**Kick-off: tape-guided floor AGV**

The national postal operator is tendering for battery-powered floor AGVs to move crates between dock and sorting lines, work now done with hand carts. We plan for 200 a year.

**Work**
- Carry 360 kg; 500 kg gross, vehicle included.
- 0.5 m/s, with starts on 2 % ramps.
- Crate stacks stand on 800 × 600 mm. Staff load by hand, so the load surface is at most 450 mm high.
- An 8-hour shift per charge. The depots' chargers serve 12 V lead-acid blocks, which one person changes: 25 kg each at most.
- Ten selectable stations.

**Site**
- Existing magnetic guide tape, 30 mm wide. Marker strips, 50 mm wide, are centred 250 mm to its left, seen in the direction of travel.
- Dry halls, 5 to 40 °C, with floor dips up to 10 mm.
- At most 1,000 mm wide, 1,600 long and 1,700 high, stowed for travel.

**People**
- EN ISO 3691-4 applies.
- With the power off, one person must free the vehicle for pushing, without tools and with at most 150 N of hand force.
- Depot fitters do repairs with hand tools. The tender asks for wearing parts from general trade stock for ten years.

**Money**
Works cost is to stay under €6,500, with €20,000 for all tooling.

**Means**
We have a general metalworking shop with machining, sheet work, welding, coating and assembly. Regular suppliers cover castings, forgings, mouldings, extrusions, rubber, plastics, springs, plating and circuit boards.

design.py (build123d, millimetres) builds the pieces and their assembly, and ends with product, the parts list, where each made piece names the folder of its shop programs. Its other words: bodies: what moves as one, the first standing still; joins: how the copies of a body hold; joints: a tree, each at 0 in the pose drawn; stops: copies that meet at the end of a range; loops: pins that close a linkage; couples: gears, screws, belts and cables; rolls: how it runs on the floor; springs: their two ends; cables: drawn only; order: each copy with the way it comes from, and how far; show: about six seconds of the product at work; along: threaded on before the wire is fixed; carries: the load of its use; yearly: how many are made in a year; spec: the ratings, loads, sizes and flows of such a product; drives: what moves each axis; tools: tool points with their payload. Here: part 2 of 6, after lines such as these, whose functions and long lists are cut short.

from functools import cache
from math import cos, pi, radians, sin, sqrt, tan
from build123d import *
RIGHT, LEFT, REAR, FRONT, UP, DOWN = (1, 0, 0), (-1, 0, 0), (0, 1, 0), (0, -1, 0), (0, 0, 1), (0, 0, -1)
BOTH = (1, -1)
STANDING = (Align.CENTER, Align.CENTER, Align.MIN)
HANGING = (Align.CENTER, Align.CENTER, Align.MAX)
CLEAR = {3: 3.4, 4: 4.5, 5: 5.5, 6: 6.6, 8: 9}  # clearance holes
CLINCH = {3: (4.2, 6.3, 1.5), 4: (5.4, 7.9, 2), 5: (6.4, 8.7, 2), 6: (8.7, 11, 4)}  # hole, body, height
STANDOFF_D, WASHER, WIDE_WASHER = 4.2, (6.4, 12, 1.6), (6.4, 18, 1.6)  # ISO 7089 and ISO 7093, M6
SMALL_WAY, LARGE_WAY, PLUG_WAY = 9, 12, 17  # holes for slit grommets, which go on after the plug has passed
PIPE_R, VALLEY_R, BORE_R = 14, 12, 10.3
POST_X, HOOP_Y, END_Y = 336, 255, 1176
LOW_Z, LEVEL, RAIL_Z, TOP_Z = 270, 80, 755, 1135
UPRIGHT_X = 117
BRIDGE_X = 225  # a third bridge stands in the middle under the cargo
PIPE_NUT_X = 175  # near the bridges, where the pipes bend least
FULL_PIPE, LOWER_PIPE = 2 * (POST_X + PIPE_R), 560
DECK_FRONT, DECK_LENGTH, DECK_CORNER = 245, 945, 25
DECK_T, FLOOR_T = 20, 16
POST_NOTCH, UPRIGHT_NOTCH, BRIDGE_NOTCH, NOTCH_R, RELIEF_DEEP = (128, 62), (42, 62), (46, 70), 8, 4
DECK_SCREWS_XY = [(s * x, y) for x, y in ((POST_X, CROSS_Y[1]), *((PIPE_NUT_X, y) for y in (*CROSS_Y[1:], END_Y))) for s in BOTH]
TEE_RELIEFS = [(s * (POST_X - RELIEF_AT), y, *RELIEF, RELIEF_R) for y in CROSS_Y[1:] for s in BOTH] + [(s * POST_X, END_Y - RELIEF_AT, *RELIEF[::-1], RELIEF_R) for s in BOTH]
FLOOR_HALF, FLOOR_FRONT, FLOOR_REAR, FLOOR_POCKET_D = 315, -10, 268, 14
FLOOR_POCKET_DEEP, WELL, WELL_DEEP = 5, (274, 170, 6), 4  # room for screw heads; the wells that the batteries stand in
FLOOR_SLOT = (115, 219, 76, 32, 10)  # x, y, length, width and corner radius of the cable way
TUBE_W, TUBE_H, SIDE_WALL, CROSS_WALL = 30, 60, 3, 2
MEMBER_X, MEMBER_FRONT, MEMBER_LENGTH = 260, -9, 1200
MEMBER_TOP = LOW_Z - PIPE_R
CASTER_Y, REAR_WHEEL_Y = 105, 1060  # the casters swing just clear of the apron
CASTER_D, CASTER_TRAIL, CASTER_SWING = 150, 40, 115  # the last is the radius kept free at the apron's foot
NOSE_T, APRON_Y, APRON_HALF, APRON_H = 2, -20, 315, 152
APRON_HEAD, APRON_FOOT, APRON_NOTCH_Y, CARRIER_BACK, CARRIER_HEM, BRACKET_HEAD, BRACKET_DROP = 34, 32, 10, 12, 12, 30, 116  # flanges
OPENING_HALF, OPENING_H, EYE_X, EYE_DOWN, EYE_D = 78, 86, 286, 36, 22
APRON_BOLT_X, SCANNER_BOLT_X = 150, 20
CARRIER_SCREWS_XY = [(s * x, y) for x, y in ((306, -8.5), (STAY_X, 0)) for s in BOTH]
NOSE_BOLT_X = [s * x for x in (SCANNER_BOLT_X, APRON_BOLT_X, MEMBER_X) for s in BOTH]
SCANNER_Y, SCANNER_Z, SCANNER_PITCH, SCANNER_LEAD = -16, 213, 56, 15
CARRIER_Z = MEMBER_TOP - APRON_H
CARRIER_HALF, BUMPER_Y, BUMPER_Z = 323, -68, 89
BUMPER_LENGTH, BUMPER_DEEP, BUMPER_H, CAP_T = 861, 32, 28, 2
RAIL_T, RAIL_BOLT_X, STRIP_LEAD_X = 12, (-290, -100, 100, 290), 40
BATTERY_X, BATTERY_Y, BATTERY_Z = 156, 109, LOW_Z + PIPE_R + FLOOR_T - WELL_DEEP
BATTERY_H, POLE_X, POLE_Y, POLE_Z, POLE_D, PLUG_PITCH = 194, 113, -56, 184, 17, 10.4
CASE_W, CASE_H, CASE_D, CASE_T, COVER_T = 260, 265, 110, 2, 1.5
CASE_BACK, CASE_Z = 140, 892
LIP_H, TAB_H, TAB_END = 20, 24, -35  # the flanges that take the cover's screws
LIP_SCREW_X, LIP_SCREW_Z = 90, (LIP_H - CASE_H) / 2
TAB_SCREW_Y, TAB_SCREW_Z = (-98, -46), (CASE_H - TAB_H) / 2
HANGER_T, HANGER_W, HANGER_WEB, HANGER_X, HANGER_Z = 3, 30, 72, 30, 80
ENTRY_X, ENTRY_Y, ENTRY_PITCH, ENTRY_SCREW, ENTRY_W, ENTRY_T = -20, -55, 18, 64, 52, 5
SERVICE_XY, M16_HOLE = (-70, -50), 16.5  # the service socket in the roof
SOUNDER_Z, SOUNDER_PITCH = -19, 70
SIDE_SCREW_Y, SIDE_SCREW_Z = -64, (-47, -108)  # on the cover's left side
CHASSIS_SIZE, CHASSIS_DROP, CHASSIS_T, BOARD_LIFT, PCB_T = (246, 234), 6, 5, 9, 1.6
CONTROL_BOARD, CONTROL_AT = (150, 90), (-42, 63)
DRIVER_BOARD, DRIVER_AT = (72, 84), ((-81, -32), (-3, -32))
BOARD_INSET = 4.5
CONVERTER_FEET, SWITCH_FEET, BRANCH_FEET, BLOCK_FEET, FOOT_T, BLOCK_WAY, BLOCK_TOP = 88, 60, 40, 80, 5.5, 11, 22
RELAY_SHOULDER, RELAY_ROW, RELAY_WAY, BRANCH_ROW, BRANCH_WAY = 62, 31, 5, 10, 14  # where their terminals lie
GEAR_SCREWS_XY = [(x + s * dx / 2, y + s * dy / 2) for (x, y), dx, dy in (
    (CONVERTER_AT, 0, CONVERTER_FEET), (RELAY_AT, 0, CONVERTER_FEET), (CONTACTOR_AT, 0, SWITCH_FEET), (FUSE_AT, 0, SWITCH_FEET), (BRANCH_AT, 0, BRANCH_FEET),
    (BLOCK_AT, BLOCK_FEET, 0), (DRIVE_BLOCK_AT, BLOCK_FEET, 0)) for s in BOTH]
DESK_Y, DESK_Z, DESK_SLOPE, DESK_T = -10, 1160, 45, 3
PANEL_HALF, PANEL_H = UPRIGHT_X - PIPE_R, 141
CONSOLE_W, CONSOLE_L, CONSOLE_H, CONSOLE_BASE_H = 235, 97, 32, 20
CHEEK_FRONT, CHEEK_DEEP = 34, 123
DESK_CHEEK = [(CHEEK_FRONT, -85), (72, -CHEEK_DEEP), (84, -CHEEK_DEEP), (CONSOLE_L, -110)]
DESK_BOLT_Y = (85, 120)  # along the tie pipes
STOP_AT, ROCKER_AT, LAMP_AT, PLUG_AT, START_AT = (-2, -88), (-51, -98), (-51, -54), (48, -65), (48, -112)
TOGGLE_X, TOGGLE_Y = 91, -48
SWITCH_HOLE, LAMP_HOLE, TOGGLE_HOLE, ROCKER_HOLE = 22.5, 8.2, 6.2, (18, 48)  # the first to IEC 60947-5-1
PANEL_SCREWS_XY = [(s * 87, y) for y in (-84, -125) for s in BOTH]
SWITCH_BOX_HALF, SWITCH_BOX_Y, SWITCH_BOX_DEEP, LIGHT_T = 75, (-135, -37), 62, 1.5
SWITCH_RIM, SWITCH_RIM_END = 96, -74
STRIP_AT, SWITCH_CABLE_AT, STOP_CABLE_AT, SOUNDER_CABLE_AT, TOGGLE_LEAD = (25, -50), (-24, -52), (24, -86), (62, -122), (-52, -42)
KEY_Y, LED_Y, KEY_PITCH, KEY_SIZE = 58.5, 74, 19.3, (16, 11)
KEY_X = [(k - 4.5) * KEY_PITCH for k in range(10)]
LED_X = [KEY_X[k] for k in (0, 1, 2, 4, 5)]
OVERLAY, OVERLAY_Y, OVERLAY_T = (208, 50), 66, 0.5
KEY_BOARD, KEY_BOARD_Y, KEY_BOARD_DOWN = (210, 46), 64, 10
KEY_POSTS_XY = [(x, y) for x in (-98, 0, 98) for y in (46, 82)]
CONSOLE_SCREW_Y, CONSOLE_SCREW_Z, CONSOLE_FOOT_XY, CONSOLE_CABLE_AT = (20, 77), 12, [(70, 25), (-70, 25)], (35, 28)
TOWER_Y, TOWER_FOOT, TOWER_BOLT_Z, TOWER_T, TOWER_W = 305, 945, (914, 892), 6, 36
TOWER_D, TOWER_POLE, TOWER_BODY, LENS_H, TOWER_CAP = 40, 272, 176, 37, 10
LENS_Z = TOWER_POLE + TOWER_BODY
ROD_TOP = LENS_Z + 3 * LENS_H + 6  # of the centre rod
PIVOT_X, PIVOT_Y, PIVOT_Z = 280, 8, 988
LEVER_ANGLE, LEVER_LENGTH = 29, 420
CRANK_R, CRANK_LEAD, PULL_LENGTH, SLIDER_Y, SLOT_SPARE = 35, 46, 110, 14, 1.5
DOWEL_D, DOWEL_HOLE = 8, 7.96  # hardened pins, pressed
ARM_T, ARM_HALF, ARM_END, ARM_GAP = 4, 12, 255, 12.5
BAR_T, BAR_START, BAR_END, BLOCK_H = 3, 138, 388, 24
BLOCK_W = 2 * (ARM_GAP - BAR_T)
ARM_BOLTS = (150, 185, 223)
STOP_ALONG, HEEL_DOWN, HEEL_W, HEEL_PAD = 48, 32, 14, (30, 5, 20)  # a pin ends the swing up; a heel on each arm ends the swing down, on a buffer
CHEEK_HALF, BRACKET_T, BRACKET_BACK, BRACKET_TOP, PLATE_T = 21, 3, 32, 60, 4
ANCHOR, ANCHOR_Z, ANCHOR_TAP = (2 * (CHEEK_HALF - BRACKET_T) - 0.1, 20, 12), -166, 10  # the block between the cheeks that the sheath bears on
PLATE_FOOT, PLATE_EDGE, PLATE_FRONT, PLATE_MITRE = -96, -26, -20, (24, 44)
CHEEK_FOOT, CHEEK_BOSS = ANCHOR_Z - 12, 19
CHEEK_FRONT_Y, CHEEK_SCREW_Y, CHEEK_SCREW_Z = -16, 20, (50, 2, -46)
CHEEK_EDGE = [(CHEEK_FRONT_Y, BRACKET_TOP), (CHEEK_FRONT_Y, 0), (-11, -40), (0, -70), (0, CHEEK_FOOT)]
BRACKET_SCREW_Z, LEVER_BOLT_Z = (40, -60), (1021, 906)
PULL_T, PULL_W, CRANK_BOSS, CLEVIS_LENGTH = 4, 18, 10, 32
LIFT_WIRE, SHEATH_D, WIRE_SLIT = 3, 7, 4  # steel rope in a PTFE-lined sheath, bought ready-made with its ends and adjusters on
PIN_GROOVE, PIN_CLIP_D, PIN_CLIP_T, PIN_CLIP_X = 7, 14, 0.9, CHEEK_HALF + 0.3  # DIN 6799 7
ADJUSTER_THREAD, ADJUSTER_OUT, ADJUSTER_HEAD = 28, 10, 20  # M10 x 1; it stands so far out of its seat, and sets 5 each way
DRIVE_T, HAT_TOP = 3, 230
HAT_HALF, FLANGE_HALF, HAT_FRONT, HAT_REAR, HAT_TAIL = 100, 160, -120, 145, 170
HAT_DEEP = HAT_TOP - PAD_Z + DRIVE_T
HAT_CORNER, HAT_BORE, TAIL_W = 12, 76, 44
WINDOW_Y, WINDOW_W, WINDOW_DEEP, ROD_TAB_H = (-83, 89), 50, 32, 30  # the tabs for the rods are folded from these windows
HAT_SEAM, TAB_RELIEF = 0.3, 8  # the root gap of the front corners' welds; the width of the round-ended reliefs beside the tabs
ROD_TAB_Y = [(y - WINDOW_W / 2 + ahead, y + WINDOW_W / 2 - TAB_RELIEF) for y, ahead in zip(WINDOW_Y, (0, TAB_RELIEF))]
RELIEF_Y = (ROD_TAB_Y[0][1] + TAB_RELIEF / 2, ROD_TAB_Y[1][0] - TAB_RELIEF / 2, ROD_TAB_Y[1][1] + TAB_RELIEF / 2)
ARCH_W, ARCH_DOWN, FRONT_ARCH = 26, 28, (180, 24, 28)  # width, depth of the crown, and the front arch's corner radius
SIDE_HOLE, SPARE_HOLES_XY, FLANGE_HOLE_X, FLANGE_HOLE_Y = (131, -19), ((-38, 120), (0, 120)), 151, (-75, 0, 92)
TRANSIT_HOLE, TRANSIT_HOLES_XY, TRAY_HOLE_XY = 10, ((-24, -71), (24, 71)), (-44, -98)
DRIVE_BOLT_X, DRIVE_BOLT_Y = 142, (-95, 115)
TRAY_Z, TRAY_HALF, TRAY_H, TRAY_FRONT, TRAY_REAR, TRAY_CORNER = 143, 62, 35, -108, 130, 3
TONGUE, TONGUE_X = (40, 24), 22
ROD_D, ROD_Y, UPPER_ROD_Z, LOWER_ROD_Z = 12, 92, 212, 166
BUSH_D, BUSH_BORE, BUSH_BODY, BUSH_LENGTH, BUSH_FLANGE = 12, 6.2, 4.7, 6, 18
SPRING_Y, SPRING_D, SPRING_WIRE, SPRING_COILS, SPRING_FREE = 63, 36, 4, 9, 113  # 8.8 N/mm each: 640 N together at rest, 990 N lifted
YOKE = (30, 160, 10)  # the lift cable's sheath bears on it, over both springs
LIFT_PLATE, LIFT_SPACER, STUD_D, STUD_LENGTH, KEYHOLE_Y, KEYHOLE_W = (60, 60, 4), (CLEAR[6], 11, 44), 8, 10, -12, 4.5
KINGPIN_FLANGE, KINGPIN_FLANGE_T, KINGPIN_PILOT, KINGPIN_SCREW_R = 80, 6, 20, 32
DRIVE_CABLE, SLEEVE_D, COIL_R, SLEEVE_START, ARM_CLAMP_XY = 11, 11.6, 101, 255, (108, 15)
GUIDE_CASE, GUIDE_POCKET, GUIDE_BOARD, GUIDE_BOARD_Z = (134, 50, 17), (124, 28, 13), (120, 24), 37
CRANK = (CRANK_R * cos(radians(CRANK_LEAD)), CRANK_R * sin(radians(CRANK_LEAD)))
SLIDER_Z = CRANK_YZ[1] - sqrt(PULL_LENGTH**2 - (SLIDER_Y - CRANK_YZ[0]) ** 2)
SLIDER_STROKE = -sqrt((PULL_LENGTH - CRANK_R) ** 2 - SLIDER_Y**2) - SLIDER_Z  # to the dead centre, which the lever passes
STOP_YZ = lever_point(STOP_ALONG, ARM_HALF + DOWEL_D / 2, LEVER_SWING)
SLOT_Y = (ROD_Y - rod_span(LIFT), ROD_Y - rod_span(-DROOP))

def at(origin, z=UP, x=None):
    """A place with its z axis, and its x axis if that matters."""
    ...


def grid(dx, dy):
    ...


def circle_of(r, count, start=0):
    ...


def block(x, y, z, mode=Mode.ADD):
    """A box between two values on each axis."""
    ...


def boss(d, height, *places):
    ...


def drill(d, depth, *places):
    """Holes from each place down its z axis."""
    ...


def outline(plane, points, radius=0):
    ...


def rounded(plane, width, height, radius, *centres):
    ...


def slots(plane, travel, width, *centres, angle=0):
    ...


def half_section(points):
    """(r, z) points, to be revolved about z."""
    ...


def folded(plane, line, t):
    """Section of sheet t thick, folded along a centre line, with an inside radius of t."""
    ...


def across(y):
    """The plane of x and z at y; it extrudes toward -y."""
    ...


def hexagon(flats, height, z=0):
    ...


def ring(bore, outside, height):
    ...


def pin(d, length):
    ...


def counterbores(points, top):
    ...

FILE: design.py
@cache
def deck_outline():
    half, rear = FULL_PIPE / 2, DECK_FRONT + DECK_LENGTH
    with BuildSketch() as deck:
        with Locations((0, DECK_FRONT + DECK_LENGTH / 2)):
            Rectangle(2 * half, DECK_LENGTH)
        fillet(deck.vertices().filter_by_position(Axis.Y, rear - 1, rear + 1), DECK_CORNER)
        with Locations(*[(s * half, DECK_FRONT) for s in BOTH]):
            RectangleRounded(*POST_NOTCH, NOTCH_R, mode=Mode.SUBTRACT)
        with Locations(*[(s * UPRIGHT_X, DECK_FRONT) for s in BOTH]):
            RectangleRounded(*UPRIGHT_NOTCH, NOTCH_R, mode=Mode.SUBTRACT)
    return deck.sketch


def make_deck():
    with BuildPart() as deck:
        extrude(deck_outline(), DECK_T)
        for x, y, *size in TEE_RELIEFS:
            extrude(rounded(Plane.XY, *size, (x, y)), RELIEF_DEEP, mode=Mode.SUBTRACT)
        counterbores(DECK_SCREWS_XY, DECK_T)
    return deck.part


FLOOR_SCREWS_XY = [(s * PIPE_NUT_X, HOOP_Y) for s in BOTH]
WELLS_XY = [(s * BATTERY_X, BATTERY_Y) for s in BOTH]
FLOOR_POCKETS_XY = [(x, 0) for x in NOSE_BOLT_X] + [(s * MEMBER_X, HOOP_Y) for s in BOTH]


@cache
def floor_outline():
    with BuildSketch() as floor:
        with Locations((0, (FLOOR_FRONT + FLOOR_REAR) / 2)):
            RectangleRounded(2 * FLOOR_HALF, FLOOR_REAR - FLOOR_FRONT, 6)
        with Locations(*[(s * BRIDGE_X, FLOOR_REAR) for s in BOTH]):
            RectangleRounded(*BRIDGE_NOTCH, NOTCH_R, mode=Mode.SUBTRACT)
        with Locations(FLOOR_SLOT[:2]):
            RectangleRounded(*FLOOR_SLOT[2:], mode=Mode.SUBTRACT)
    return floor.sketch


def make_battery_floor():
    with BuildPart() as floor:
        extrude(floor_outline(), FLOOR_T)
        drill(FLOOR_POCKET_D, FLOOR_POCKET_DEEP, *[(x, y, FLOOR_POCKET_DEEP) for x, y in FLOOR_POCKETS_XY])
        extrude(rounded(Plane.XY.offset(FLOOR_T), *WELL, *WELLS_XY), -WELL_DEEP, mode=Mode.SUBTRACT)
        counterbores(FLOOR_SCREWS_XY, FLOOR_T)
    return floor.part


# ======== Apron, scanner and bumper

def make_apron():
    """Origin in the middle of the top front edge."""
    m, low = NOSE_T / 2, NOSE_T / 2 - APRON_H
    with BuildPart() as apron:
        extrude(folded(Plane.YZ, [(APRON_HEAD, -m), (m, -m), (m, low), (APRON_FOOT, low)], NOSE_T), APRON_HALF, both=True)
        extrude(rounded(across(APRON_HEAD), 2 * OPENING_HALF, 2 * OPENING_H, NOTCH_R), APRON_HEAD, mode=Mode.SUBTRACT)
        extrude(rounded(Plane.XY, TUBE_W + 4, 2 * APRON_HEAD, 1, *[(s * MEMBER_X, APRON_NOTCH_Y + APRON_HEAD) for s in BOTH]), -NOSE_T, mode=Mode.SUBTRACT)
        drill(EYE_D, NOSE_T, *[at((s * EYE_X, 0, -EYE_DOWN), FRONT) for s in BOTH])
        drill(CLINCH[6][0], NOSE_T, *[(s * APRON_BOLT_X, -APRON_Y, 0) for s in BOTH])
        drill(CLINCH[5][0], NOSE_T, *[(x, y - APRON_Y, NOSE_T - APRON_H) for x, y in CARRIER_SCREWS_XY])
        drill(2 * CASTER_SWING, NOSE_T, *[(s * MEMBER_X, CASTER_Y - APRON_Y, NOSE_T - APRON_H) for s in BOTH])
    return apron.part


def make_bumper_carrier():
    m, rail = NOSE_T / 2, BUMPER_Z - CARRIER_Z
    with BuildPart() as carrier:
        extrude(folded(Plane.YZ, [(CARRIER_BACK, -m), (BUMPER_Y + m, -m), (BUMPER_Y + m, rail - CARRIER_HEM)], NOSE_T), CARRIER_HALF, both=True)
        drill(CLEAR[5], NOSE_T, *CARRIER_SCREWS_XY, *[at((x, BUMPER_Y, rail), FRONT) for x in RAIL_BOLT_X])
        drill(2 * CASTER_SWING, NOSE_T, *[(s * MEMBER_X, CASTER_Y) for s in BOTH])
        drill(SMALL_WAY, NOSE_T, at((STRIP_LEAD_X, BUMPER_Y, rail), FRONT))
    return carrier.part


def both_halves(half):
    return half + [(x, -y) for x, y in half[::-1]]


# The bumper's sections: x forward from the carrier, y up; the length runs along z.
RAIL_SECTION = both_halves([(0, 6), (3, 6), (3, 11), (RAIL_T, 11)])
RUBBER_SECTION = both_halves([
    (RAIL_T + 6, 1.5), (BUMPER_DEEP - 3, 1.5), (BUMPER_DEEP - 3, 9), (BUMPER_DEEP - 5, 11), (RAIL_T + 3, 11), (RAIL_T + 3, 8), (RAIL_T, 8), (RAIL_T, 11), (3, 11), (3, 6), (0.4, 6),
    (0.4, BUMPER_H / 2), (BUMPER_DEEP - 3, BUMPER_H / 2), (BUMPER_DEEP - 1, BUMPER_H / 2 - 1), (BUMPER_DEEP, BUMPER_H / 2 - 3)])
RAIL_TAPS = [at((0, 0, x), LEFT) for x in RAIL_BOLT_X]
RAIL_LEAD = at((0, 0, -STRIP_LEAD_X), LEFT)


def make_bumper_rail():
    with BuildPart() as rail:
        extrude(outline(Plane.XY, RAIL_SECTION), BUMPER_LENGTH / 2, both=True)
        drill(5, RAIL_T, *RAIL_TAPS)
        drill(6, RAIL_T, RAIL_LEAD)
    return rail.part


def make_bumper_rubber():
    with BuildPart() as rubber:
        extrude(outline(Plane.XY, RUBBER_SECTION), BUMPER_LENGTH / 2, both=True)
    return rubber.part


def make_bumper_cap():
    with BuildPart() as cap:
        extrude(rounded(Plane.XY, BUMPER_DEEP, BUMPER_H, 3, (BUMPER_DEEP / 2, 0)), CAP_T)
    return cap.part


def make_switch_strip():
    with BuildPart() as strip:
        block((RAIL_T, RAIL_T + 4), (-7, 7), (-400, 400))
    return strip.part


def make_scanner_bracket():
    """Origin in the middle of the top front edge."""
    m, scanner = NOSE_T / 2, SCANNER_Z - MEMBER_TOP
    with BuildPart() as bracket:
        extrude(folded(Plane.YZ, [(BRACKET_HEAD, -m), (m, -m), (m, -BRACKET_DROP)], NOSE_T), OPENING_HALF - 1, both=True)
        drill(CLINCH[6][0], NOSE_T, *[(s * SCANNER_BOLT_X, -SCANNER_Y, 0) for s in BOTH])
        drill(CLEAR[4], NOSE_T, *[at((s * SCANNER_PITCH / 2, 0, scanner), FRONT) for s in BOTH])
        drill(PLUG_WAY, NOSE_T, at((0, 0, scanner - SCANNER_LEAD), FRONT))
    return bracket.part


def make_scanner():
    """Origin in the middle of its back; it looks along -y."""
    with BuildPart() as scanner:
        extrude(rounded(Plane.XZ, 70, 70, 4), 11)
        for width, z, height in ((62, 2, 33), (75, -4, 6), (68, -35, 31)):
            with BuildSketch(Plane.XY.offset(z)):
                with Locations((0, -33)):
                    Circle(width / 2)
                    Rectangle(width, 22, align=(Align.CENTER, Align.MIN))
                split(bisect_by=Plane.XZ.offset(11))
            extrude(amount=height)
        drill(4, 9, *[at((s * SCANNER_PITCH / 2, 0, 0), REAR) for s in BOTH])
    return scanner.part


# ======== Batteries

def make_battery():
    """Origin in the middle of its floor; the posts are at the front."""
    with BuildPart() as battery:
        extrude(rounded(Plane.XY, 270, 162, 6), 160)
        extrude(rounded(Plane.XY, 272, 168, 4), 14)
        for s in BOTH:
            with Locations(*[(x, s * 81, 14) for x in range(-110, 111, 44)]):
                Box(3, 2, 146, align=STANDING)
        with Locations(*[(x, -84, 3) for x in range(-72, 73, 12)]):
            Box(6, 5, 8, align=STANDING, mode=Mode.SUBTRACT)
        extrude(rounded(Plane.XY.offset(160), 288, 174, 6), 14)
        extrude(rounded(Plane.XY.offset(174), 278, 164, 5), BATTERY_H - 174)
        fillet(battery.edges().group_by(Axis.Z)[-1], 2)
        for s in BOTH:  # the posts' wells widen toward the front
            well = [(s * (POLE_X + dx), POLE_Y + dy) for dx, dy in ((-24, 29), (41, 29), (41, -41), (-39, -41))]
            extrude(outline(Plane.XY.offset(POLE_Z), well, 8), 20, dir=UP, mode=Mode.SUBTRACT)
        # the folded carrying handle in its well
        extrude(rounded(Plane.XY.offset(BATTERY_H), 138, 74, 6, (0, -30)), -8, mode=Mode.SUBTRACT)
        extrude(rounded(Plane.XY.offset(BATTERY_H), 128, 64, 5, (0, -30)), -8)
        extrude(rounded(Plane.XY.offset(BATTERY_H), 120, 3, 1, (0, -71)), -4, mode=Mode.SUBTRACT)
        with Locations(*[(x, -71, BATTERY_H) for x in range(-45, 46, 18)]):
            Box(4, 4, 4, align=HANGING)
        extrude(outline(Plane.XY.offset(BATTERY_H), [(-32, -63), (32, -63), (20, -42), (-20, -42)]), -6, mode=Mode.SUBTRACT)
        extrude(rounded(Plane.XY.offset(BATTERY_H), 16, 18, 2, *[(s * 50, -9) for s in BOTH]), -6, mode=Mode.SUBTRACT)
        boss(40, 2, *[(s * POLE_X, POLE_Y, POLE_Z) for s in BOTH])
        boss(POLE_D, 20, *[(s * POLE_X, POLE_Y, POLE_Z) for s in BOTH])  # SAE posts
    return battery.part


BOOT_TAIL = (0, 58, 30)


def make_terminal():
    """A battery clamp in its boot; the lead leaves toward +y."""
    with BuildPart() as boot:
        Cylinder(14, 30, align=STANDING)
        fillet(boot.edges().sort_by(Axis.Z)[-1], 6)
        start = Vector(0, 0, 18)
        boss(19, (Vector(BOOT_TAIL) - start).length, at(start, Vector(BOOT_TAIL) - start))
        drill(POLE_D, 19, (0, 0, 19))
    return boot.part


def make_battery_plug():
    """A mated pair of two-pole 50 A housings, along y."""
    with BuildPart() as plug:
        extrude(rounded(Plane.XZ, 36, 15, 3), 46, both=True)
        extrude(rounded(Plane.XZ, 37, 16, 2), 14, both=True)
        for y in (20, 27, 34, 41):
            for s in BOTH:
                extrude(rounded(across(s * y), 38, 16, 3), 1.2, both=True)
        drill(5.2, 41, *[at((x * PLUG_PITCH / 2, y * 46, 0), (0, y, 0)) for x in BOTH for y in BOTH])
    return plug.part


# ======== Control unit; the origin of case and cover is the middle of the case's back

def make_control_case():
    m, half, high = CASE_T / 2, CASE_W / 2 - COVER_T, CASE_H / 2
    front, flat = COVER_T - CASE_D, half - 2 * CASE_T
    with BuildPart() as case:
        extrude(folded(Plane.YZ, [(front + m, LIP_H - high), (front + m, m - high), (-m, m - high), (-m, high - m), (front, high - m)], CASE_T), half - 0.3, both=True)
        for s in BOTH:  # bend reliefs
            block((s * flat, s * half), (front, TAB_END), (high - CASE_T, high), Mode.SUBTRACT)
            block((s * (flat - 1), s * half), (TAB_END, TAB_END + 3), (high - CASE_T, high), Mode.SUBTRACT)
            block((s * (half - 2), s * half), (front, front + 6), (-high, LIP_H + 2 - high), Mode.SUBTRACT)
        extrude(folded(across(TAB_END), [(m - half, high - TAB_H), (m - half, high - m), (half - m, high - m), (half - m, high - TAB_H)], CASE_T), TAB_END - front - 2)
        extrude(rounded(Plane.XY.offset(-high), 6 * ENTRY_PITCH + 2, 2 * ENTRY_PITCH + 2, 4, (ENTRY_X, ENTRY_Y)), CASE_T, mode=Mode.SUBTRACT)
        drill(CLINCH[4][0], CASE_T, *[at((ENTRY_X + s * ENTRY_SCREW, ENTRY_Y, -high), DOWN) for s in BOTH])
        drill(CLINCH[4][0], CASE_T, *[at((s * LIP_SCREW_X, front, LIP_SCREW_Z), FRONT) for s in BOTH])
        drill(CLINCH[4][0], CASE_T, *[at((s * half, y, TAB_SCREW_Z), (s, 0, 0)) for s in BOTH for y in TAB_SCREW_Y])
        drill(M16_HOLE, CASE_T, (*SERVICE_XY, high))
        drill(CLEAR[5], CASE_T, *[at((x, 0, z), REAR) for x, z in grid(2 * HANGER_X, 2 * HANGER_Z)])
    return case.part


def make_control_cover():
    x, y = (CASE_W - COVER_T) / 2, COVER_T / 2 - CASE_D
    with BuildPart() as cover:
        extrude(folded(Plane.XY, [(-x, 0), (-x, y), (x, y), (x, 0)], COVER_T), CASE_H / 2, both=True)
        drill(CLEAR[4], COVER_T, *[at((s * LIP_SCREW_X, -CASE_D, LIP_SCREW_Z), FRONT) for s in BOTH])
        drill(CLEAR[4], COVER_T, *[at((s * SOUNDER_PITCH / 2, -CASE_D, SOUNDER_Z), FRONT) for s in BOTH])
        drill(CLEAR[4], COVER_T, *[at((s * CASE_W / 2, y, TAB_SCREW_Z), (s, 0, 0)) for s in BOTH for y in TAB_SCREW_Y])
        drill(CLINCH[3][0], COVER_T, *[at((-CASE_W / 2, SIDE_SCREW_Y, z), LEFT) for z in SIDE_SCREW_Z])
    return cover.part


def make_case_hanger():
    m, reach = HANGER_T / 2, HOOP_Y - PIPE_R - CASE_BACK
    half = [(UPRIGHT_X + PIPE_R, reach - m), (HANGER_WEB, reach - m), (HANGER_WEB, m)]
    with BuildPart() as hanger:
        extrude(folded(Plane.XY, half + [(-x, y) for x, y in half[::-1]], HANGER_T), HANGER_W / 2, both=True)
        drill(CLEAR[5], HANGER_T, *[at((s * HANGER_X, 0, 0), FRONT) for s in BOTH])
        drill(CLEAR[5], HANGER_T, *[at((s * UPRIGHT_X, reach, 0), REAR) for s in BOTH])
    return hanger.part


def board_holes(size):
    return grid(size[0] - 2 * BOARD_INSET, size[1] - 2 * BOARD_INSET)


BOARD_POSTS_XY = [(cx + x, cy + y) for size, (cx, cy) in ((CONTROL_BOARD, CONTROL_AT), *((DRIVER_BOARD, c) for c in DRIVER_AT)) for x, y in board_holes(size)]


def make_chassis_plate():
    with BuildPart() as plate:
        extrude(rounded(Plane.XY, *CHASSIS_SIZE, 5, (0, -CHASSIS_DROP)), -CHASSIS_T)
        drill(STANDOFF_D, CHASSIS_T, *BOARD_POSTS_XY)
        drill(4, CHASSIS_T, *GEAR_SCREWS_XY)
        drill(5, CHASSIS_T, *grid(2 * HANGER_X, 2 * HANGER_Z))
    return plate.part


def bare_board(size, holes):
    with BuildPart() as board:
        extrude(rounded(Plane.XY, *size, 3), PCB_T)
        if holes:
            drill(3.2, PCB_T, *[(x, y, PCB_T) for x, y in holes])
    return board.part


def make_control_board():
    return bare_board(CONTROL_BOARD, board_holes(CONTROL_BOARD))


def make_driver_board():
    return bare_board(DRIVER_BOARD, board_holes(DRIVER_BOARD))


def make_key_board():
    return bare_board(KEY_BOARD, [(x, y - KEY_BOARD_Y) for x, y in KEY_POSTS_XY])


def make_guide_board():
    return bare_board(GUIDE_BOARD, [])


def footed(width, length, height, pitch):
    """The body of a bought unit on two feet, with a screw hole in each."""
    extrude(rounded(Plane.XY, min(width, 24), pitch + 10, 2), FOOT_T)
    extrude(rounded(Plane.XY, width, length, 2), height)
    drill(CLEAR[4], FOOT_T, *[(0, s * pitch / 2, FOOT_T) for s in BOTH])


def make_converter():
    with BuildPart() as converter:
        footed(60, 76, 30, CONVERTER_FEET)
        with Locations(*[(x, 6, 30) for x in range(-24, 25, 8)]):
            Box(3, 56, 6, align=HANGING, mode=Mode.SUBTRACT)
    return converter.part


def make_safety_relay():
    with BuildPart() as relay:
        footed(22.5, 76, RELAY_SHOULDER, CONVERTER_FEET)
        extrude(rounded(Plane.XY, 22.5, 48, 2), 82)
        with Locations((0, 0, RELAY_SHOULDER)), GridLocations(RELAY_WAY, 2 * RELAY_ROW, 4, 2):
            Cylinder(1.75, 4, align=HANGING, mode=Mode.SUBTRACT)
    return relay.part


def make_branch_fuses():
    with BuildPart() as fuses:
        footed(44, 28, BLOCK_TOP, BRANCH_FEET)
        with Locations((0, 0, BLOCK_TOP)), GridLocations(BRANCH_WAY, 0, 3, 1):
            Box(4, 11, 9, align=STANDING)
    return fuses.part


def make_contactor():
    with BuildPart() as contactor:
        footed(42, 48, 48, SWITCH_FEET)
        boss(6, 10, *[(0, s * 13, 48) for s in BOTH])
    return contactor.part


def make_fuse_holder():
    with BuildPart() as holder:
        footed(22, 48, 22, SWITCH_FEET)
        block((-5, 5), (-14, 14), (22, 40))
    return holder.part


def make_terminal_block():
    with BuildPart() as terminals:
        footed(24, 68, BLOCK_TOP, BLOCK_FEET)
        with Locations((0, 0, BLOCK_TOP)), GridLocations(12, BLOCK_WAY, 2, 6):
            Cylinder(3, 4, align=HANGING, mode=Mode.SUBTRACT)
    return terminals.part


# Each way through the entry plate: column, row, the cable's diameter
ENTRIES = {"drive": (0, -1, DRIVE_CABLE), "stop": (0, 1, 5), "tower": (1, 1, 5), "scanner": (1, -1, 5), "panel": (2, 1, 7), "bumper": (2, -1, 4), "console": (3, 1, 5), "marker": (3, -1, 4),
           "left minus": (4, 1, 5), "left plus": (4, -1, 5), "right minus": (5, -1, 5), "right plus": (5, 1, 5)}


def entry_xy(name):
    column, row, _ = ENTRIES[name]
    return (column - 2.5) * ENTRY_PITCH, row * ENTRY_PITCH / 2


def make_entry_plate():
    """Each cable is pushed in sideways through its slit; the plugs pass the opening in the case."""
    with BuildPart() as plate:
        extrude(rounded(Plane.XY, 2 * ENTRY_SCREW + 12, ENTRY_W, 6), -ENTRY_T)
        drill(CLEAR[4], ENTRY_T, *[(s * ENTRY_SCREW, 0) for s in BOTH])
        for name, (_, row, d) in ENTRIES.items():
            x, y = entry_xy(name)
            drill(d + 0.6, ENTRY_T, (x, y))
            block((x - 0.2, x + 0.2), (y, row * ENTRY_W / 2), (-ENTRY_T, 0), Mode.SUBTRACT)
    return plate.part


def make_service_socket():
    """M12 socket under its dust cap; M16 x 1.5 toward -z."""
    with BuildPart() as socket:
        hexagon(19, 3)
        boss(15, 11, (0, 0, 3))
        boss(16, 9, (0, 0, -9))
    return socket.part


def make_sounder():
    """Origin in the middle of its back; the grille looks along z."""
    with BuildPart() as sounder:
        extrude(rounded(Plane.XY, 92, 100, 4), 18)
        extrude(rounded(Plane.XY.offset(18), 108, 108, 6), 17)
        fillet(sounder.edges().group_by(Axis.Z)[-1], 2)
        grille = [(6 * (i + j / 2), 5.2 * j, 35) for i in range(-10, 11) for j in range(-7, 8)]
        drill(2.6, 3, *[p for p in grille if p[0] ** 2 + p[1] ** 2 < 37**2])
        for s in BOTH:  # the angled slots by which its front is prised off
            for x, y in ((44, 49), (49, 44)):
                block((s * x, s * 50.5), (s * y, s * 50.5), (31, 35), Mode.SUBTRACT)
        drill(4, 9, *[at((s * SOUNDER_PITCH / 2, 0, 0), DOWN) for s in BOTH])
    return sounder.part


# ======== Desk; its pieces lie in the desk's plane, with the panel's face at z = 0

def on_desk(y, z):
    """The desk's (y, z) of a point given by the frame's y and z."""
    a = radians(DESK_SLOPE)
    return (y - DESK_Y) * cos(a) + (z - DESK_Z) * sin(a), (z - DESK_Z) * cos(a) - (y - DESK_Y) * sin(a)


def make_desk_plate():
    m, neck = DESK_T / 2, CHEEK_FRONT - 3
    with BuildPart() as desk:
        extrude(folded(across(CONSOLE_L), [(m - PANEL_HALF, -CHEEK_DEEP), (m - PANEL_HALF, -m), (PANEL_HALF - m, -m), (PANEL_HALF - m, -CHEEK_DEEP)], DESK_T), CONSOLE_L - CHEEK_FRONT)
        extrude(outline(Plane.YZ, [(CHEEK_FRONT, 1), *DESK_CHEEK, (CONSOLE_L, 1)]), PANEL_HALF + 1, both=True, mode=Mode.INTERSECT)
        extrude(rounded(Plane.XY, 2 * PANEL_HALF, PANEL_H + neck, 4, (0, (neck - PANEL_H) / 2)), -DESK_T)
        block((2 * DESK_T + 1 - PANEL_HALF, PANEL_HALF - 2 * DESK_T - 1), (neck - 1, CHEEK_FRONT), (-DESK_T, 0))
        drill(CLINCH[5][0], DESK_T, *[at((s * PANEL_HALF, *on_desk(y, TOP_Z)), (s, 0, 0)) for s in BOTH for y in DESK_BOLT_Y])
        drill(SWITCH_HOLE, DESK_T, STOP_AT, PLUG_AT, START_AT)
        drill(LAMP_HOLE, DESK_T, LAMP_AT)
        drill(TOGGLE_HOLE, DESK_T, *[(s * TOGGLE_X, TOGGLE_Y) for s in BOTH])
        extrude(rounded(Plane.XY, *ROCKER_HOLE, 1, ROCKER_AT), -DESK_T, mode=Mode.SUBTRACT)
        drill(CLEAR[4], DESK_T, *PANEL_SCREWS_XY)
        drill(CLINCH[4][0], DESK_T, *CONSOLE_FOOT_XY)
        drill(LARGE_WAY, DESK_T, CONSOLE_CABLE_AT)
    return desk.part


def make_switch_box():
    m, (low, high) = LIGHT_T / 2, SWITCH_BOX_Y
    wall, rim, back = SWITCH_BOX_HALF - m, -DESK_T - m, m - SWITCH_BOX_DEEP
    half = [(SWITCH_RIM, rim), (wall, rim), (wall, back)]
    with BuildPart() as box:
        extrude(folded(across(high - 3), half + [(-x, z) for x, z in half[::-1]], LIGHT_T), high - low - 6)
        for s in BOTH:
            block((s * (SWITCH_BOX_HALF - 3), s * SWITCH_RIM), (SWITCH_RIM_END, high), (-8, 0), Mode.SUBTRACT)  # room for the toggle switches
        extrude(folded(Plane.YZ, [(low + m, rim + 0.4), (low + m, back), (high - m, back), (high - m, rim + 0.4)], LIGHT_T), SWITCH_BOX_HALF - 3, both=True)
        drill(CLINCH[4][0], LIGHT_T, *[(x, y, -DESK_T) for x, y in PANEL_SCREWS_XY])
        drill(LARGE_WAY, LIGHT_T, at((*SWITCH_CABLE_AT, -SWITCH_BOX_DEEP), DOWN))
        drill(SMALL_WAY, LIGHT_T, *[at((s * SWITCH_BOX_HALF, *TOGGLE_LEAD), (s, 0, 0)) for s in BOTH], *[at((*xy, -SWITCH_BOX_DEEP), DOWN) for xy in (SOUNDER_CABLE_AT, STOP_CABLE_AT)])
    return box.part


def make_switch_terminals():
    with BuildPart() as strip:
        extrude(rounded(Plane.XY, 56, 14, 1), 12)
        drill(3, 4, *[(x, 0, 12) for x in range(-24, 25, 8)])
    return strip.part


def make_stop_button():
    with BuildPart() as button:
        revolve(half_section([(0, -44), (10, -44), (10, -14), (11, -14), (11, 0), (16, 0), (16, 15), (20, 17), (20, 27), (18, 31), (12, 33), (12, 32.4), (10, 32.6), (10, 33.3), (0, 34)]), Axis.Z)
    return button.part


def make_start_button():
    with BuildPart() as button:
        revolve(half_section([(0, -36), (10, -36), (10, -13), (11, -13), (11, 0), (15, 0), (15, 11), (14, 12), (12.4, 12), (12.4, 10), (11.8, 10), (11.8, 13), (0, 13.5)]), Axis.Z)
    return button.part


def make_blanking_plug():
    with BuildPart() as plug:
        revolve(half_section([(0, -13), (11, -13), (11, 0), (14, 0), (14, 1.5), (12.5, 3), (0, 3)]), Axis.Z)
    return plug.part


def make_panel_lamp():
    with BuildPart() as lamp:
        revolve(half_section([(0, -24), (3, -24), (3, -10), (4, -10), (4, 0), (5.5, 0), (5.5, 2), (4, 2), (4, 5), (2.5, 7), (0, 7.5)]), Axis.Z)
    return lamp.part


def make_rocker():
    with BuildPart() as rocker:
        extrude(rounded(Plane.XY, 22, 54, 1.5), 3)
        extrude(outline(Plane.YZ, [(-14, 2), (14, 2), (14, 9), (0, 5.5), (-14, 5)]), 6, both=True)
        extrude(rounded(Plane.XY, 17.8, 47.8, 1), -34)
        extrude(outline(Plane.XZ, [(-9.5, -DESK_T), (9.5, -DESK_T), (8.5, -DESK_T - 6), (-8.5, -DESK_T - 6)]), 6, both=True)  # barbs
    return rocker.part


def make_toggle():
    """The shoulder lies behind the panel, at z = 0."""
    with BuildPart() as toggle:
        revolve(half_section([(0, 0), (3, 0), (3, 7), (1.3, 7), (1.8, 16), (0, 17)]), Axis.Z)
        block((-4, 4), (-6.5, 6.5), (-14, 0))
    return toggle.part


@cache
def thin_nut(d, flats, height):
    with BuildPart() as nut:
        hexagon(flats, height)
        Hole(d / 2)
    return nut.part


def key_windows(plane, depth):
    extrude(rounded(plane, KEY_SIZE[0] + 0.6, KEY_SIZE[1] + 0.6, 1.3, *[(x, KEY_Y) for x in KEY_X]), -depth, mode=Mode.SUBTRACT)
    drill(4.4, depth, *[plane.location * Pos(x, LED_Y) for x in LED_X])


def make_console_cover():
    m, half, top = LIGHT_T / 2, CONSOLE_W / 2, CONSOLE_H - LIGHT_T / 2
    flat = 2 * LIGHT_T
    with BuildPart() as cover:
        extrude(folded(Plane.YZ, [(m, 0), (m, top), (CONSOLE_L - m, top), (CONSOLE_L - m, 0)], LIGHT_T), half - flat, both=True)
        extrude(folded(across(CONSOLE_L - flat), [(m - half, 0), (m - half, top), (half - m, top), (half - m, 0)], LIGHT_T), CONSOLE_L - 2 * flat)
        for y in (0, CONSOLE_L - LIGHT_T):
            block((-half, half), (y, y + LIGHT_T), (0, CONSOLE_H - flat))
        key_windows(Plane.XY.offset(CONSOLE_H), LIGHT_T)
        drill(STANDOFF_D, LIGHT_T, *[(x, y, CONSOLE_H) for x, y in KEY_POSTS_XY])
        drill(CLEAR[3], LIGHT_T, *[at((s * half, y, CONSOLE_SCREW_Z), (s, 0, 0)) for s in BOTH for y in CONSOLE_SCREW_Y])
    return cover.part


def make_console_base():
    m, half = LIGHT_T / 2, CONSOLE_W / 2 - LIGHT_T
    with BuildPart() as base:
        extrude(folded(across(CONSOLE_L - 2), [(m - half, CONSOLE_BASE_H), (m - half, m), (half - m, m), (half - m, CONSOLE_BASE_H)], LIGHT_T), CONSOLE_L - 4)
        drill(CLINCH[3][0], LIGHT_T, *[at((s * half, y, CONSOLE_SCREW_Z), (s, 0, 0)) for s in BOTH for y in CONSOLE_SCREW_Y])
        drill(CLEAR[4], LIGHT_T, *[(x, y, LIGHT_T) for x, y in CONSOLE_FOOT_XY])
        drill(LARGE_WAY, LIGHT_T, (*CONSOLE_CABLE_AT, LIGHT_T))
    return base.part


def make_overlay():
    with BuildPart() as overlay:
        extrude(rounded(Plane.XY, *OVERLAY, 5, (0, OVERLAY_Y)), OVERLAY_T)
        key_windows(Plane.XY.offset(OVERLAY_T), OVERLAY_T)
    return overlay.part


def make_key():
    with BuildPart() as key:
        extrude(rounded(Plane.XY, 12, 10, 1), 6)
        extrude(rounded(Plane.XY.offset(6), *KEY_SIZE, 1), KEY_BOARD_DOWN - 4)
        drill(2, 0.5, (0, 0, KEY_BOARD_DOWN + 2))
    return key.part


def make_key_lamp():
    with BuildPart() as lamp:
        revolve(half_section([(0, 0), (2, 0), (2, KEY_BOARD_DOWN + 0.6), (1.2, KEY_BOARD_DOWN + 1.6), (0, KEY_BOARD_DOWN + 2)]), Axis.Z)
    return lamp.part


# ======== Signal tower

def make_tower_bracket():
    """Origin on the post's rear face, level with the top of the shelf."""
    m, reach = TOWER_T / 2, TOWER_Y - HOOP_Y - PIPE_R
    with BuildPart() as bracket:
        extrude(folded(Plane.YZ, [(m, min(TOWER_BOLT_Z) - TOWER_FOOT - 12), (m, -m), (reach + 17, -m)], TOWER_T), TOWER_W / 2, both=True)
        drill(M16_HOLE, TOWER_T, (0, reach, 0))
        drill(CLEAR[5], TOWER_T, *[at((0, 0, z - TOWER_FOOT), FRONT) for z in TOWER_BOLT_Z])
    return bracket.part


def make_tower_body():
    """With its pole, the M16 x 1.5 stud and the M4 centre rod that holds the lamps; origin under the collar."""
    r = TOWER_D / 2
    with BuildPart() as tower:
        revolve(half_section([(4, -16), (8, -16), (8, 0), (12, 0), (12, 7), (9, 7), (9, TOWER_POLE), (14, TOWER_POLE), (14, TOWER_POLE + 14), (r, TOWER_POLE + 22),
                              (r, LENS_Z), (2, LENS_Z), (2, ROD_TOP), (0, ROD_TOP), (0, -10), (4, -10)]), Axis.Z)
    return tower.part


def make_lens():
    r = TOWER_D / 2
    with BuildPart() as lens:
        revolve(half_section([(2.1, 0), (r - 1, 0), (r, 1.5), (r, LENS_H - 1.5), (r - 1, LENS_H), (2.1, LENS_H)]), Axis.Z)
    return lens.part


def make_tower_cap():
    with BuildPart() as cap:
        Cylinder(TOWER_D / 2, TOWER_CAP, align=STANDING)
        fillet(cap.edges().sort_by(Axis.Z)[-1], 3)
        drill(4, 8, at((0, 0, 0), DOWN))
    return cap.part

# ======== Lift lever; plate and bracket have their origin at the pivot

def make_lever_plate():
    m, side = PLATE_T / 2, POST_X - PIPE_R - PIVOT_X
    with BuildPart() as plate:
        extrude(folded(Plane.XY.offset(PLATE_FOOT), [(PLATE_EDGE, BRACKET_BACK + m), (side - m, BRACKET_BACK + m), (side - m, PLATE_FRONT)], PLATE_T), BRACKET_TOP - PLATE_FOOT)
        extrude(outline(Plane.YZ.offset(side), [(PLATE_FRONT, PLATE_MITRE[1]), (PLATE_MITRE[0], BRACKET_TOP), (PLATE_FRONT, BRACKET_TOP)]), PLATE_T, dir=LEFT, mode=Mode.SUBTRACT)
        drill(CLEAR[5], PLATE_T, *[at((side, -PIVOT_Y, z - PIVOT_Z), RIGHT) for z in LEVER_BOLT_Z])
        drill(CLEAR[6], PLATE_T, *[at((0, BRACKET_BACK, z), FRONT) for z in BRACKET_SCREW_Z])
    return plate.part


CHEEK_TAPS = [at((s * CHEEK_HALF, CHEEK_SCREW_Y, z), (s, 0, 0)) for s in BOTH for z in CHEEK_SCREW_Z]


def make_lever_bracket():
    m = BRACKET_T / 2
    x, y, front, stroke = CHEEK_HALF - m, BRACKET_BACK - m, -CHEEK_BOSS - 1, round(SLIDER_STROKE, 1)
    with BuildPart() as bracket:
        extrude(folded(Plane.XY.offset(CHEEK_FOOT), [(-x, front), (-x, y), (x, y), (x, front)], BRACKET_T), BRACKET_TOP - CHEEK_FOOT)
        with BuildSketch(Plane.YZ):
            Polygon((BRACKET_BACK + 1, BRACKET_TOP), *CHEEK_EDGE, (BRACKET_BACK + 1, CHEEK_FOOT), align=None)
            Circle(CHEEK_BOSS)
        extrude(amount=CHEEK_HALF + 1, both=True, mode=Mode.INTERSECT)
        extrude(slots(Plane.YZ, stroke + 2 * SLOT_SPARE, DOWEL_D + 0.2, (SLIDER_Y, SLIDER_Z + stroke / 2), angle=90), CHEEK_HALF, both=True, mode=Mode.SUBTRACT)
        drill(BUSH_D + 0.1, 2 * CHEEK_HALF, at((CHEEK_HALF, 0, 0), RIGHT))
        drill(DOWEL_HOLE, 2 * CHEEK_HALF, at((CHEEK_HALF, *STOP_YZ), RIGHT))
        drill(CLEAR[6], 2 * CHEEK_HALF, at((CHEEK_HALF, SLIDER_Y, ANCHOR_Z), RIGHT))
        drill(CLINCH[6][0], BRACKET_T, *[at((0, BRACKET_BACK, z), REAR) for z in BRACKET_SCREW_Z])
        drill(5, BRACKET_T, *CHEEK_TAPS)
    return bracket.part


ANCHOR_TAPS = [at((s * ANCHOR[0] / 2, 0, 0), (s, 0, 0)) for s in BOTH]


def make_cable_anchor():
    """The rope goes in from the front, through the slit."""
    with BuildPart() as anchor:
        Box(*ANCHOR)
        Hole(5)
        drill(6, ANCHOR_TAP, *ANCHOR_TAPS)
        block((-WIRE_SLIT / 2, WIRE_SLIT / 2), (-ANCHOR[1] / 2, 0), (-ANCHOR[2] / 2, ANCHOR[2] / 2), Mode.SUBTRACT)
    return anchor.part


def make_lever_arm():
    """Along x from the pivot; -y is ahead. At rest its heel lies level, against the buffer on the bracket's back."""
    a, back = radians(LEVER_ANGLE), BRACKET_BACK - BRACKET_T - HEEL_PAD[1] - HEEL_W / 2
    root, tip = Vector(HEEL_DOWN / cos(a), 0), Vector(HEEL_DOWN, back).rotate(Axis.Z, LEVER_ANGLE)
    with BuildPart() as arm:
        with BuildSketch():
            SlotCenterPoint(((ARM_END - ARM_HALF) / 2, 0), (0, 0), 2 * ARM_HALF)
            SlotCenterPoint((CRANK[0], -CRANK[1] / 2), (CRANK[0], -CRANK[1]), 2 * CRANK_BOSS)
            SlotCenterPoint((root + tip) / 2, tip, HEEL_W)
        extrude(amount=ARM_T)
        drill(BUSH_BORE, ARM_T, (0, 0, ARM_T))
        drill(DOWEL_HOLE, ARM_T, (CRANK[0], -CRANK[1], ARM_T))
        drill(CLEAR[5], ARM_T, *[(x, 0, ARM_T) for x in ARM_BOLTS])
    return arm.part


def make_handle_bar():
    with BuildPart() as bar:
        extrude(rounded(Plane.XY, BAR_END - BAR_START, BLOCK_W, 2, ((BAR_END + BAR_START) / 2, 0)), BAR_T)
        drill(CLEAR[5], BAR_T, *[(x, 0, BAR_T) for x in ARM_BOLTS])
    return bar.part


def make_handle_block():
    with BuildPart() as part:
        Box(BLOCK_W, BLOCK_W, BLOCK_H, align=STANDING)
        Hole(5)
    return part.part


HANDLE_SPACER, CRANK_SPACER = (CLEAR[5], 10, BLOCK_W), (DOWEL_D + 0.2, 12, ARM_GAP - PULL_T / 2 - 0.2)


def make_handle_spacer():
    return ring(*HANDLE_SPACER)


def make_crank_spacer():
    return ring(*CRANK_SPACER)


def make_pull_link():
    """Along x from the crank pin."""
    with BuildPart() as link:
        extrude(slots(Plane.XY, PULL_LENGTH, PULL_W, (PULL_LENGTH / 2, 0)), PULL_T / 2, both=True)
        drill(DOWEL_D + 0.1, PULL_T, *[(x, 0, PULL_T / 2) for x in (0, PULL_LENGTH)])
    return link.part


def make_clevis():
    """The pin lies along x and the cable leaves toward -z."""
    with BuildPart() as clevis:
        block((-8, 8), (-8, 8), (-20, 10))
        chamfer(clevis.edges().filter_by(Axis.X).group_by(Axis.Z)[-1], 3)
        boss(14, 12, (0, 0, -CLEVIS_LENGTH))
        block((-PULL_T / 2 - 0.2, PULL_T / 2 + 0.2), (-8, 8), (-16, 10), Mode.SUBTRACT)
        drill(DOWEL_D + 0.1, 16, at((8, 0, 0), RIGHT))
    return clevis.part


def make_slider_pin():
    """About the bracket's middle, with the head toward -z."""
    r, head, groove, end = DOWEL_D / 2, -CHEEK_HALF, PIN_CLIP_X + PIN_CLIP_T + 0.05, CHEEK_HALF + 4
    with BuildPart() as part:
        revolve(half_section([(0, head - 2), (5.5, head - 2), (6, head - 1.5), (6, head), (r, head), (r, PIN_CLIP_X), (PIN_GROOVE / 2, PIN_CLIP_X), (PIN_GROOVE / 2, groove), (r, groove),
                              (r, end - 0.8), (r - 0.8, end), (0, end)]), Axis.Z)
    return part.part


def make_pin_clip():
    """Open toward +x."""
    with BuildPart() as clip:
        add(ring(PIN_GROOVE, PIN_CLIP_D, PIN_CLIP_T))
        block((0, PIN_CLIP_D), (-2.9, 2.9), (0, PIN_CLIP_T), Mode.SUBTRACT)
    return clip.part


def make_heel_pad():
    with BuildPart() as pad:
        Box(*HEEL_PAD)
    return pad.part


BUSH_PROFILE = [(BUSH_D / 2 - 0.3, 0), (BUSH_D / 2, 0.3), (BUSH_D / 2, BUSH_BODY), (BUSH_FLANGE / 2, BUSH_BODY)]


def make_pivot_bush():
    """It is screwed fast to one link, and the other turns on it."""
    with BuildPart() as bush:
        revolve(half_section([(BUSH_BORE / 2, 0), *BUSH_PROFILE, (BUSH_FLANGE / 2, BUSH_LENGTH), (BUSH_BORE / 2, BUSH_LENGTH)]), Axis.Z)
    return bush.part


def make_knob():
    """A ball with its M10 stem, which points to -z."""
    with BuildPart() as knob:
        Sphere(19)
        boss(14, 20, (0, 0, BAR_END - LEVER_LENGTH))
        boss(10, 16, (0, 0, BAR_END - LEVER_LENGTH - 16))
    return knob.part


def make_adjuster():
    """For the lift cable's sheath; M10 x 1 toward -z."""
    with BuildPart() as adjuster:
        hexagon(14, 5)
        boss(11, ADJUSTER_HEAD, (0, 0, 0))
        boss(10, ADJUSTER_THREAD, (0, 0, -ADJUSTER_THREAD))
        Hole(LIFT_WIRE / 2 + 0.5)
        drill(SHEATH_D + 0.3, ADJUSTER_HEAD - 5, (0, 0, ADJUSTER_HEAD))
    return adjuster.part


def make_cable_stud():
    """The nipple, which passes the yoke's thread and the keyhole's eye."""
    return pin(STUD_D, STUD_LENGTH)


# ======== Drive unit: suspension

def make_top_plate():
    """Origin on the swivel axis, in the top face. The front wall is welded to both side walls, and carries the front rod's tabs across to them."""
    t, m = DRIVE_T, DRIVE_T / 2
    half = [(FLANGE_HALF, m - HAT_DEEP), (HAT_HALF - m, m - HAT_DEEP), (HAT_HALF - m, -m)]
    tab = [(m - TRAY_HALF, -ROD_TAB_H), (m - TRAY_HALF, -m), (TRAY_HALF - m, -m), (TRAY_HALF - m, -ROD_TAB_H)]
    root, heel, rod, lip = TRAY_HALF - 3 * t, TRAY_HALF - 2 * t, UPPER_ROD_Z - HAT_TOP, HAT_FRONT - t - HAT_SEAM
    with BuildPart() as plate:
        # the hat, with its windows, side arches and the tabs for the rods
        extrude(folded(across(HAT_REAR), half + [(-x, z) for x, z in half[::-1]], t), HAT_REAR - HAT_FRONT)
        for s in BOTH:
            for y, inward in ((HAT_FRONT, HAT_CORNER), (HAT_REAR, -HAT_CORNER)):
                extrude(outline(Plane.XY, [(s * FLANGE_HALF, y), (s * (FLANGE_HALF - HAT_CORNER), y), (s * FLANGE_HALF, y + inward)]), HAT_DEEP, dir=DOWN, mode=Mode.SUBTRACT)
            for span in ((HAT_FRONT, WINDOW_Y[0] + WINDOW_W / 2), (WINDOW_Y[1] - WINDOW_W / 2, WINDOW_Y[1] + WINDOW_W / 2)):
                block((s * heel, s * HAT_HALF), span, (-2 * t, 0), Mode.SUBTRACT)
            extrude(rounded(Plane.YZ.offset(s * (HAT_HALF - m)), WINDOW_W, 2 * WINDOW_DEEP, 7, *[(y, 0) for y in WINDOW_Y]), m, both=True, mode=Mode.SUBTRACT)
            extrude(slots(Plane.YZ.offset(s * HAT_HALF), HAT_DEEP, ARCH_W, (0, -ARCH_DOWN - HAT_DEEP / 2), angle=90), 8, both=True, mode=Mode.SUBTRACT)
            drill(11, t, at((s * HAT_HALF, *SIDE_HOLE), (s, 0, 0)))
        for front, rear in ROD_TAB_Y:
            extrude(folded(across(rear), tab, t), rear - front)
        # each tab's root runs out in a radius at both ends
        drill(TAB_RELIEF, t, *[(s * heel, y) for s in BOTH for y in RELIEF_Y])
        extrude(rounded(Plane.XY, 4 * t, 2 * (ROD_TAB_Y[0][0] - HAT_FRONT), t, *[(s * (root + 2 * t), HAT_FRONT) for s in BOTH]), -t, mode=Mode.SUBTRACT)
        # the arched front wall, and the tail; each corner's seam is MIG welded from outside, right through and over its whole height, and ground flush
        block((-root, root), (HAT_FRONT, HAT_FRONT + 4), (-t, 0), Mode.SUBTRACT)
        extrude(folded(Plane.YZ, [(HAT_FRONT + 5, -m), (lip + m, -m), (lip + m, -4 * t)], t), root, both=True)
        width, crown, corner = FRONT_ARCH
        with BuildSketch(across(lip + t)):
            with Locations((0, -HAT_DEEP)):
                Rectangle(2 * HAT_HALF, HAT_DEEP - 2 * t - 1, align=(Align.CENTER, Align.MIN))
            with Locations((0, -crown)):
                RectangleRounded(width, 3 * corner, corner, align=(Align.CENTER, Align.MAX), mode=Mode.SUBTRACT)
        extrude(amount=t)
        block((-TAIL_W / 2, TAIL_W / 2), (HAT_REAR, HAT_TAIL), (-t, 0))
        # slots and holes
        extrude(slots(Plane.YZ, SLOT_Y[1] - SLOT_Y[0], ROD_D + 0.2, (sum(SLOT_Y) / 2, rod)), TRAY_HALF, both=True, mode=Mode.SUBTRACT)
        drill(ROD_D + 0.1, 2 * TRAY_HALF, at((TRAY_HALF, ROD_Y, rod), RIGHT))
        drill(HAT_BORE, t, (0, 0, 0))
        drill(TRANSIT_HOLE, t, *TRANSIT_HOLES_XY)
        drill(CLEAR[6], t, (0, SPRING_Y), (0, -SPRING_Y), *SPARE_HOLES_XY)
        drill(CLEAR[8], t, *[(s * DRIVE_BOLT_X, y, t - HAT_DEEP) for s in BOTH for y in DRIVE_BOLT_Y])
        drill(CLEAR[4], t, *[(s * FLANGE_HOLE_X, y, t - HAT_DEEP) for s in BOTH for y in FLANGE_HOLE_Y])
    return plate.part


YOKE_HOLES = [(0, s * SPRING_Y, YOKE[2] / 2) for s in BOTH]


def make_lift_yoke():
    with BuildPart() as yoke:
        Box(*YOKE)
        Hole(5)
        drill(CLEAR[6], YOKE[2], *YOKE_HOLES)
    return yoke.part


KINGPIN_SCREWS_XY = circle_of(KINGPIN_SCREW_R, 4, 45)


def make_spring_tray():
    """Origin on the swivel axis, in the underside."""
    t, m, rod = DRIVE_T, DRIVE_T / 2, LOWER_ROD_Z - TRAY_Z
    with BuildPart() as tray:
        extrude(folded(across(TRAY_REAR), [(m - TRAY_HALF, TRAY_H), (m - TRAY_HALF, m), (TRAY_HALF - m, m), (TRAY_HALF - m, TRAY_H)], t), TRAY_REAR - TRAY_FRONT)
        chamfer(tray.edges().filter_by(Axis.X).group_by(Axis.Z)[-1], TRAY_CORNER)
        extrude(rounded(Plane.XY, *TONGUE, 3, (TONGUE_X, TRAY_FRONT)), t)
        extrude(slots(Plane.YZ, SLOT_Y[1] - SLOT_Y[0], ROD_D + 0.2, (sum(SLOT_Y) / 2, rod)), TRAY_HALF, both=True, mode=Mode.SUBTRACT)
        drill(ROD_D + 0.1, 2 * TRAY_HALF, at((TRAY_HALF, ROD_Y, rod), RIGHT))
        drill(KINGPIN_PILOT + 0.3, t, (0, 0, t))
        drill(CLEAR[6], t, *[(x, y, t) for x, y in (*KINGPIN_SCREWS_XY, (0, SPRING_Y), (0, -SPRING_Y))])
        drill(CLEAR[8], t, *[(x, y, t) for x, y in TRANSIT_HOLES_XY])
        drill(CLEAR[4], t, (*TRAY_HOLE_XY, t))
    return tray.part


def make_lift_plate():
    t = LIFT_PLATE[2]
    with BuildPart() as plate:
        extrude(rounded(Plane.XY, *LIFT_PLATE[:2], 7), t)
        drill(CLEAR[6], t, *[(x, y, t) for x, y in KINGPIN_SCREWS_XY])
        drill(STUD_D + 1, t, (0, KEYHOLE_Y, t))
        extrude(slots(Plane.XY, -KEYHOLE_Y, KEYHOLE_W, (0, KEYHOLE_Y / 2), angle=90), t, mode=Mode.SUBTRACT)
    return plate.part


def make_lift_spacer():
    return ring(*LIFT_SPACER)
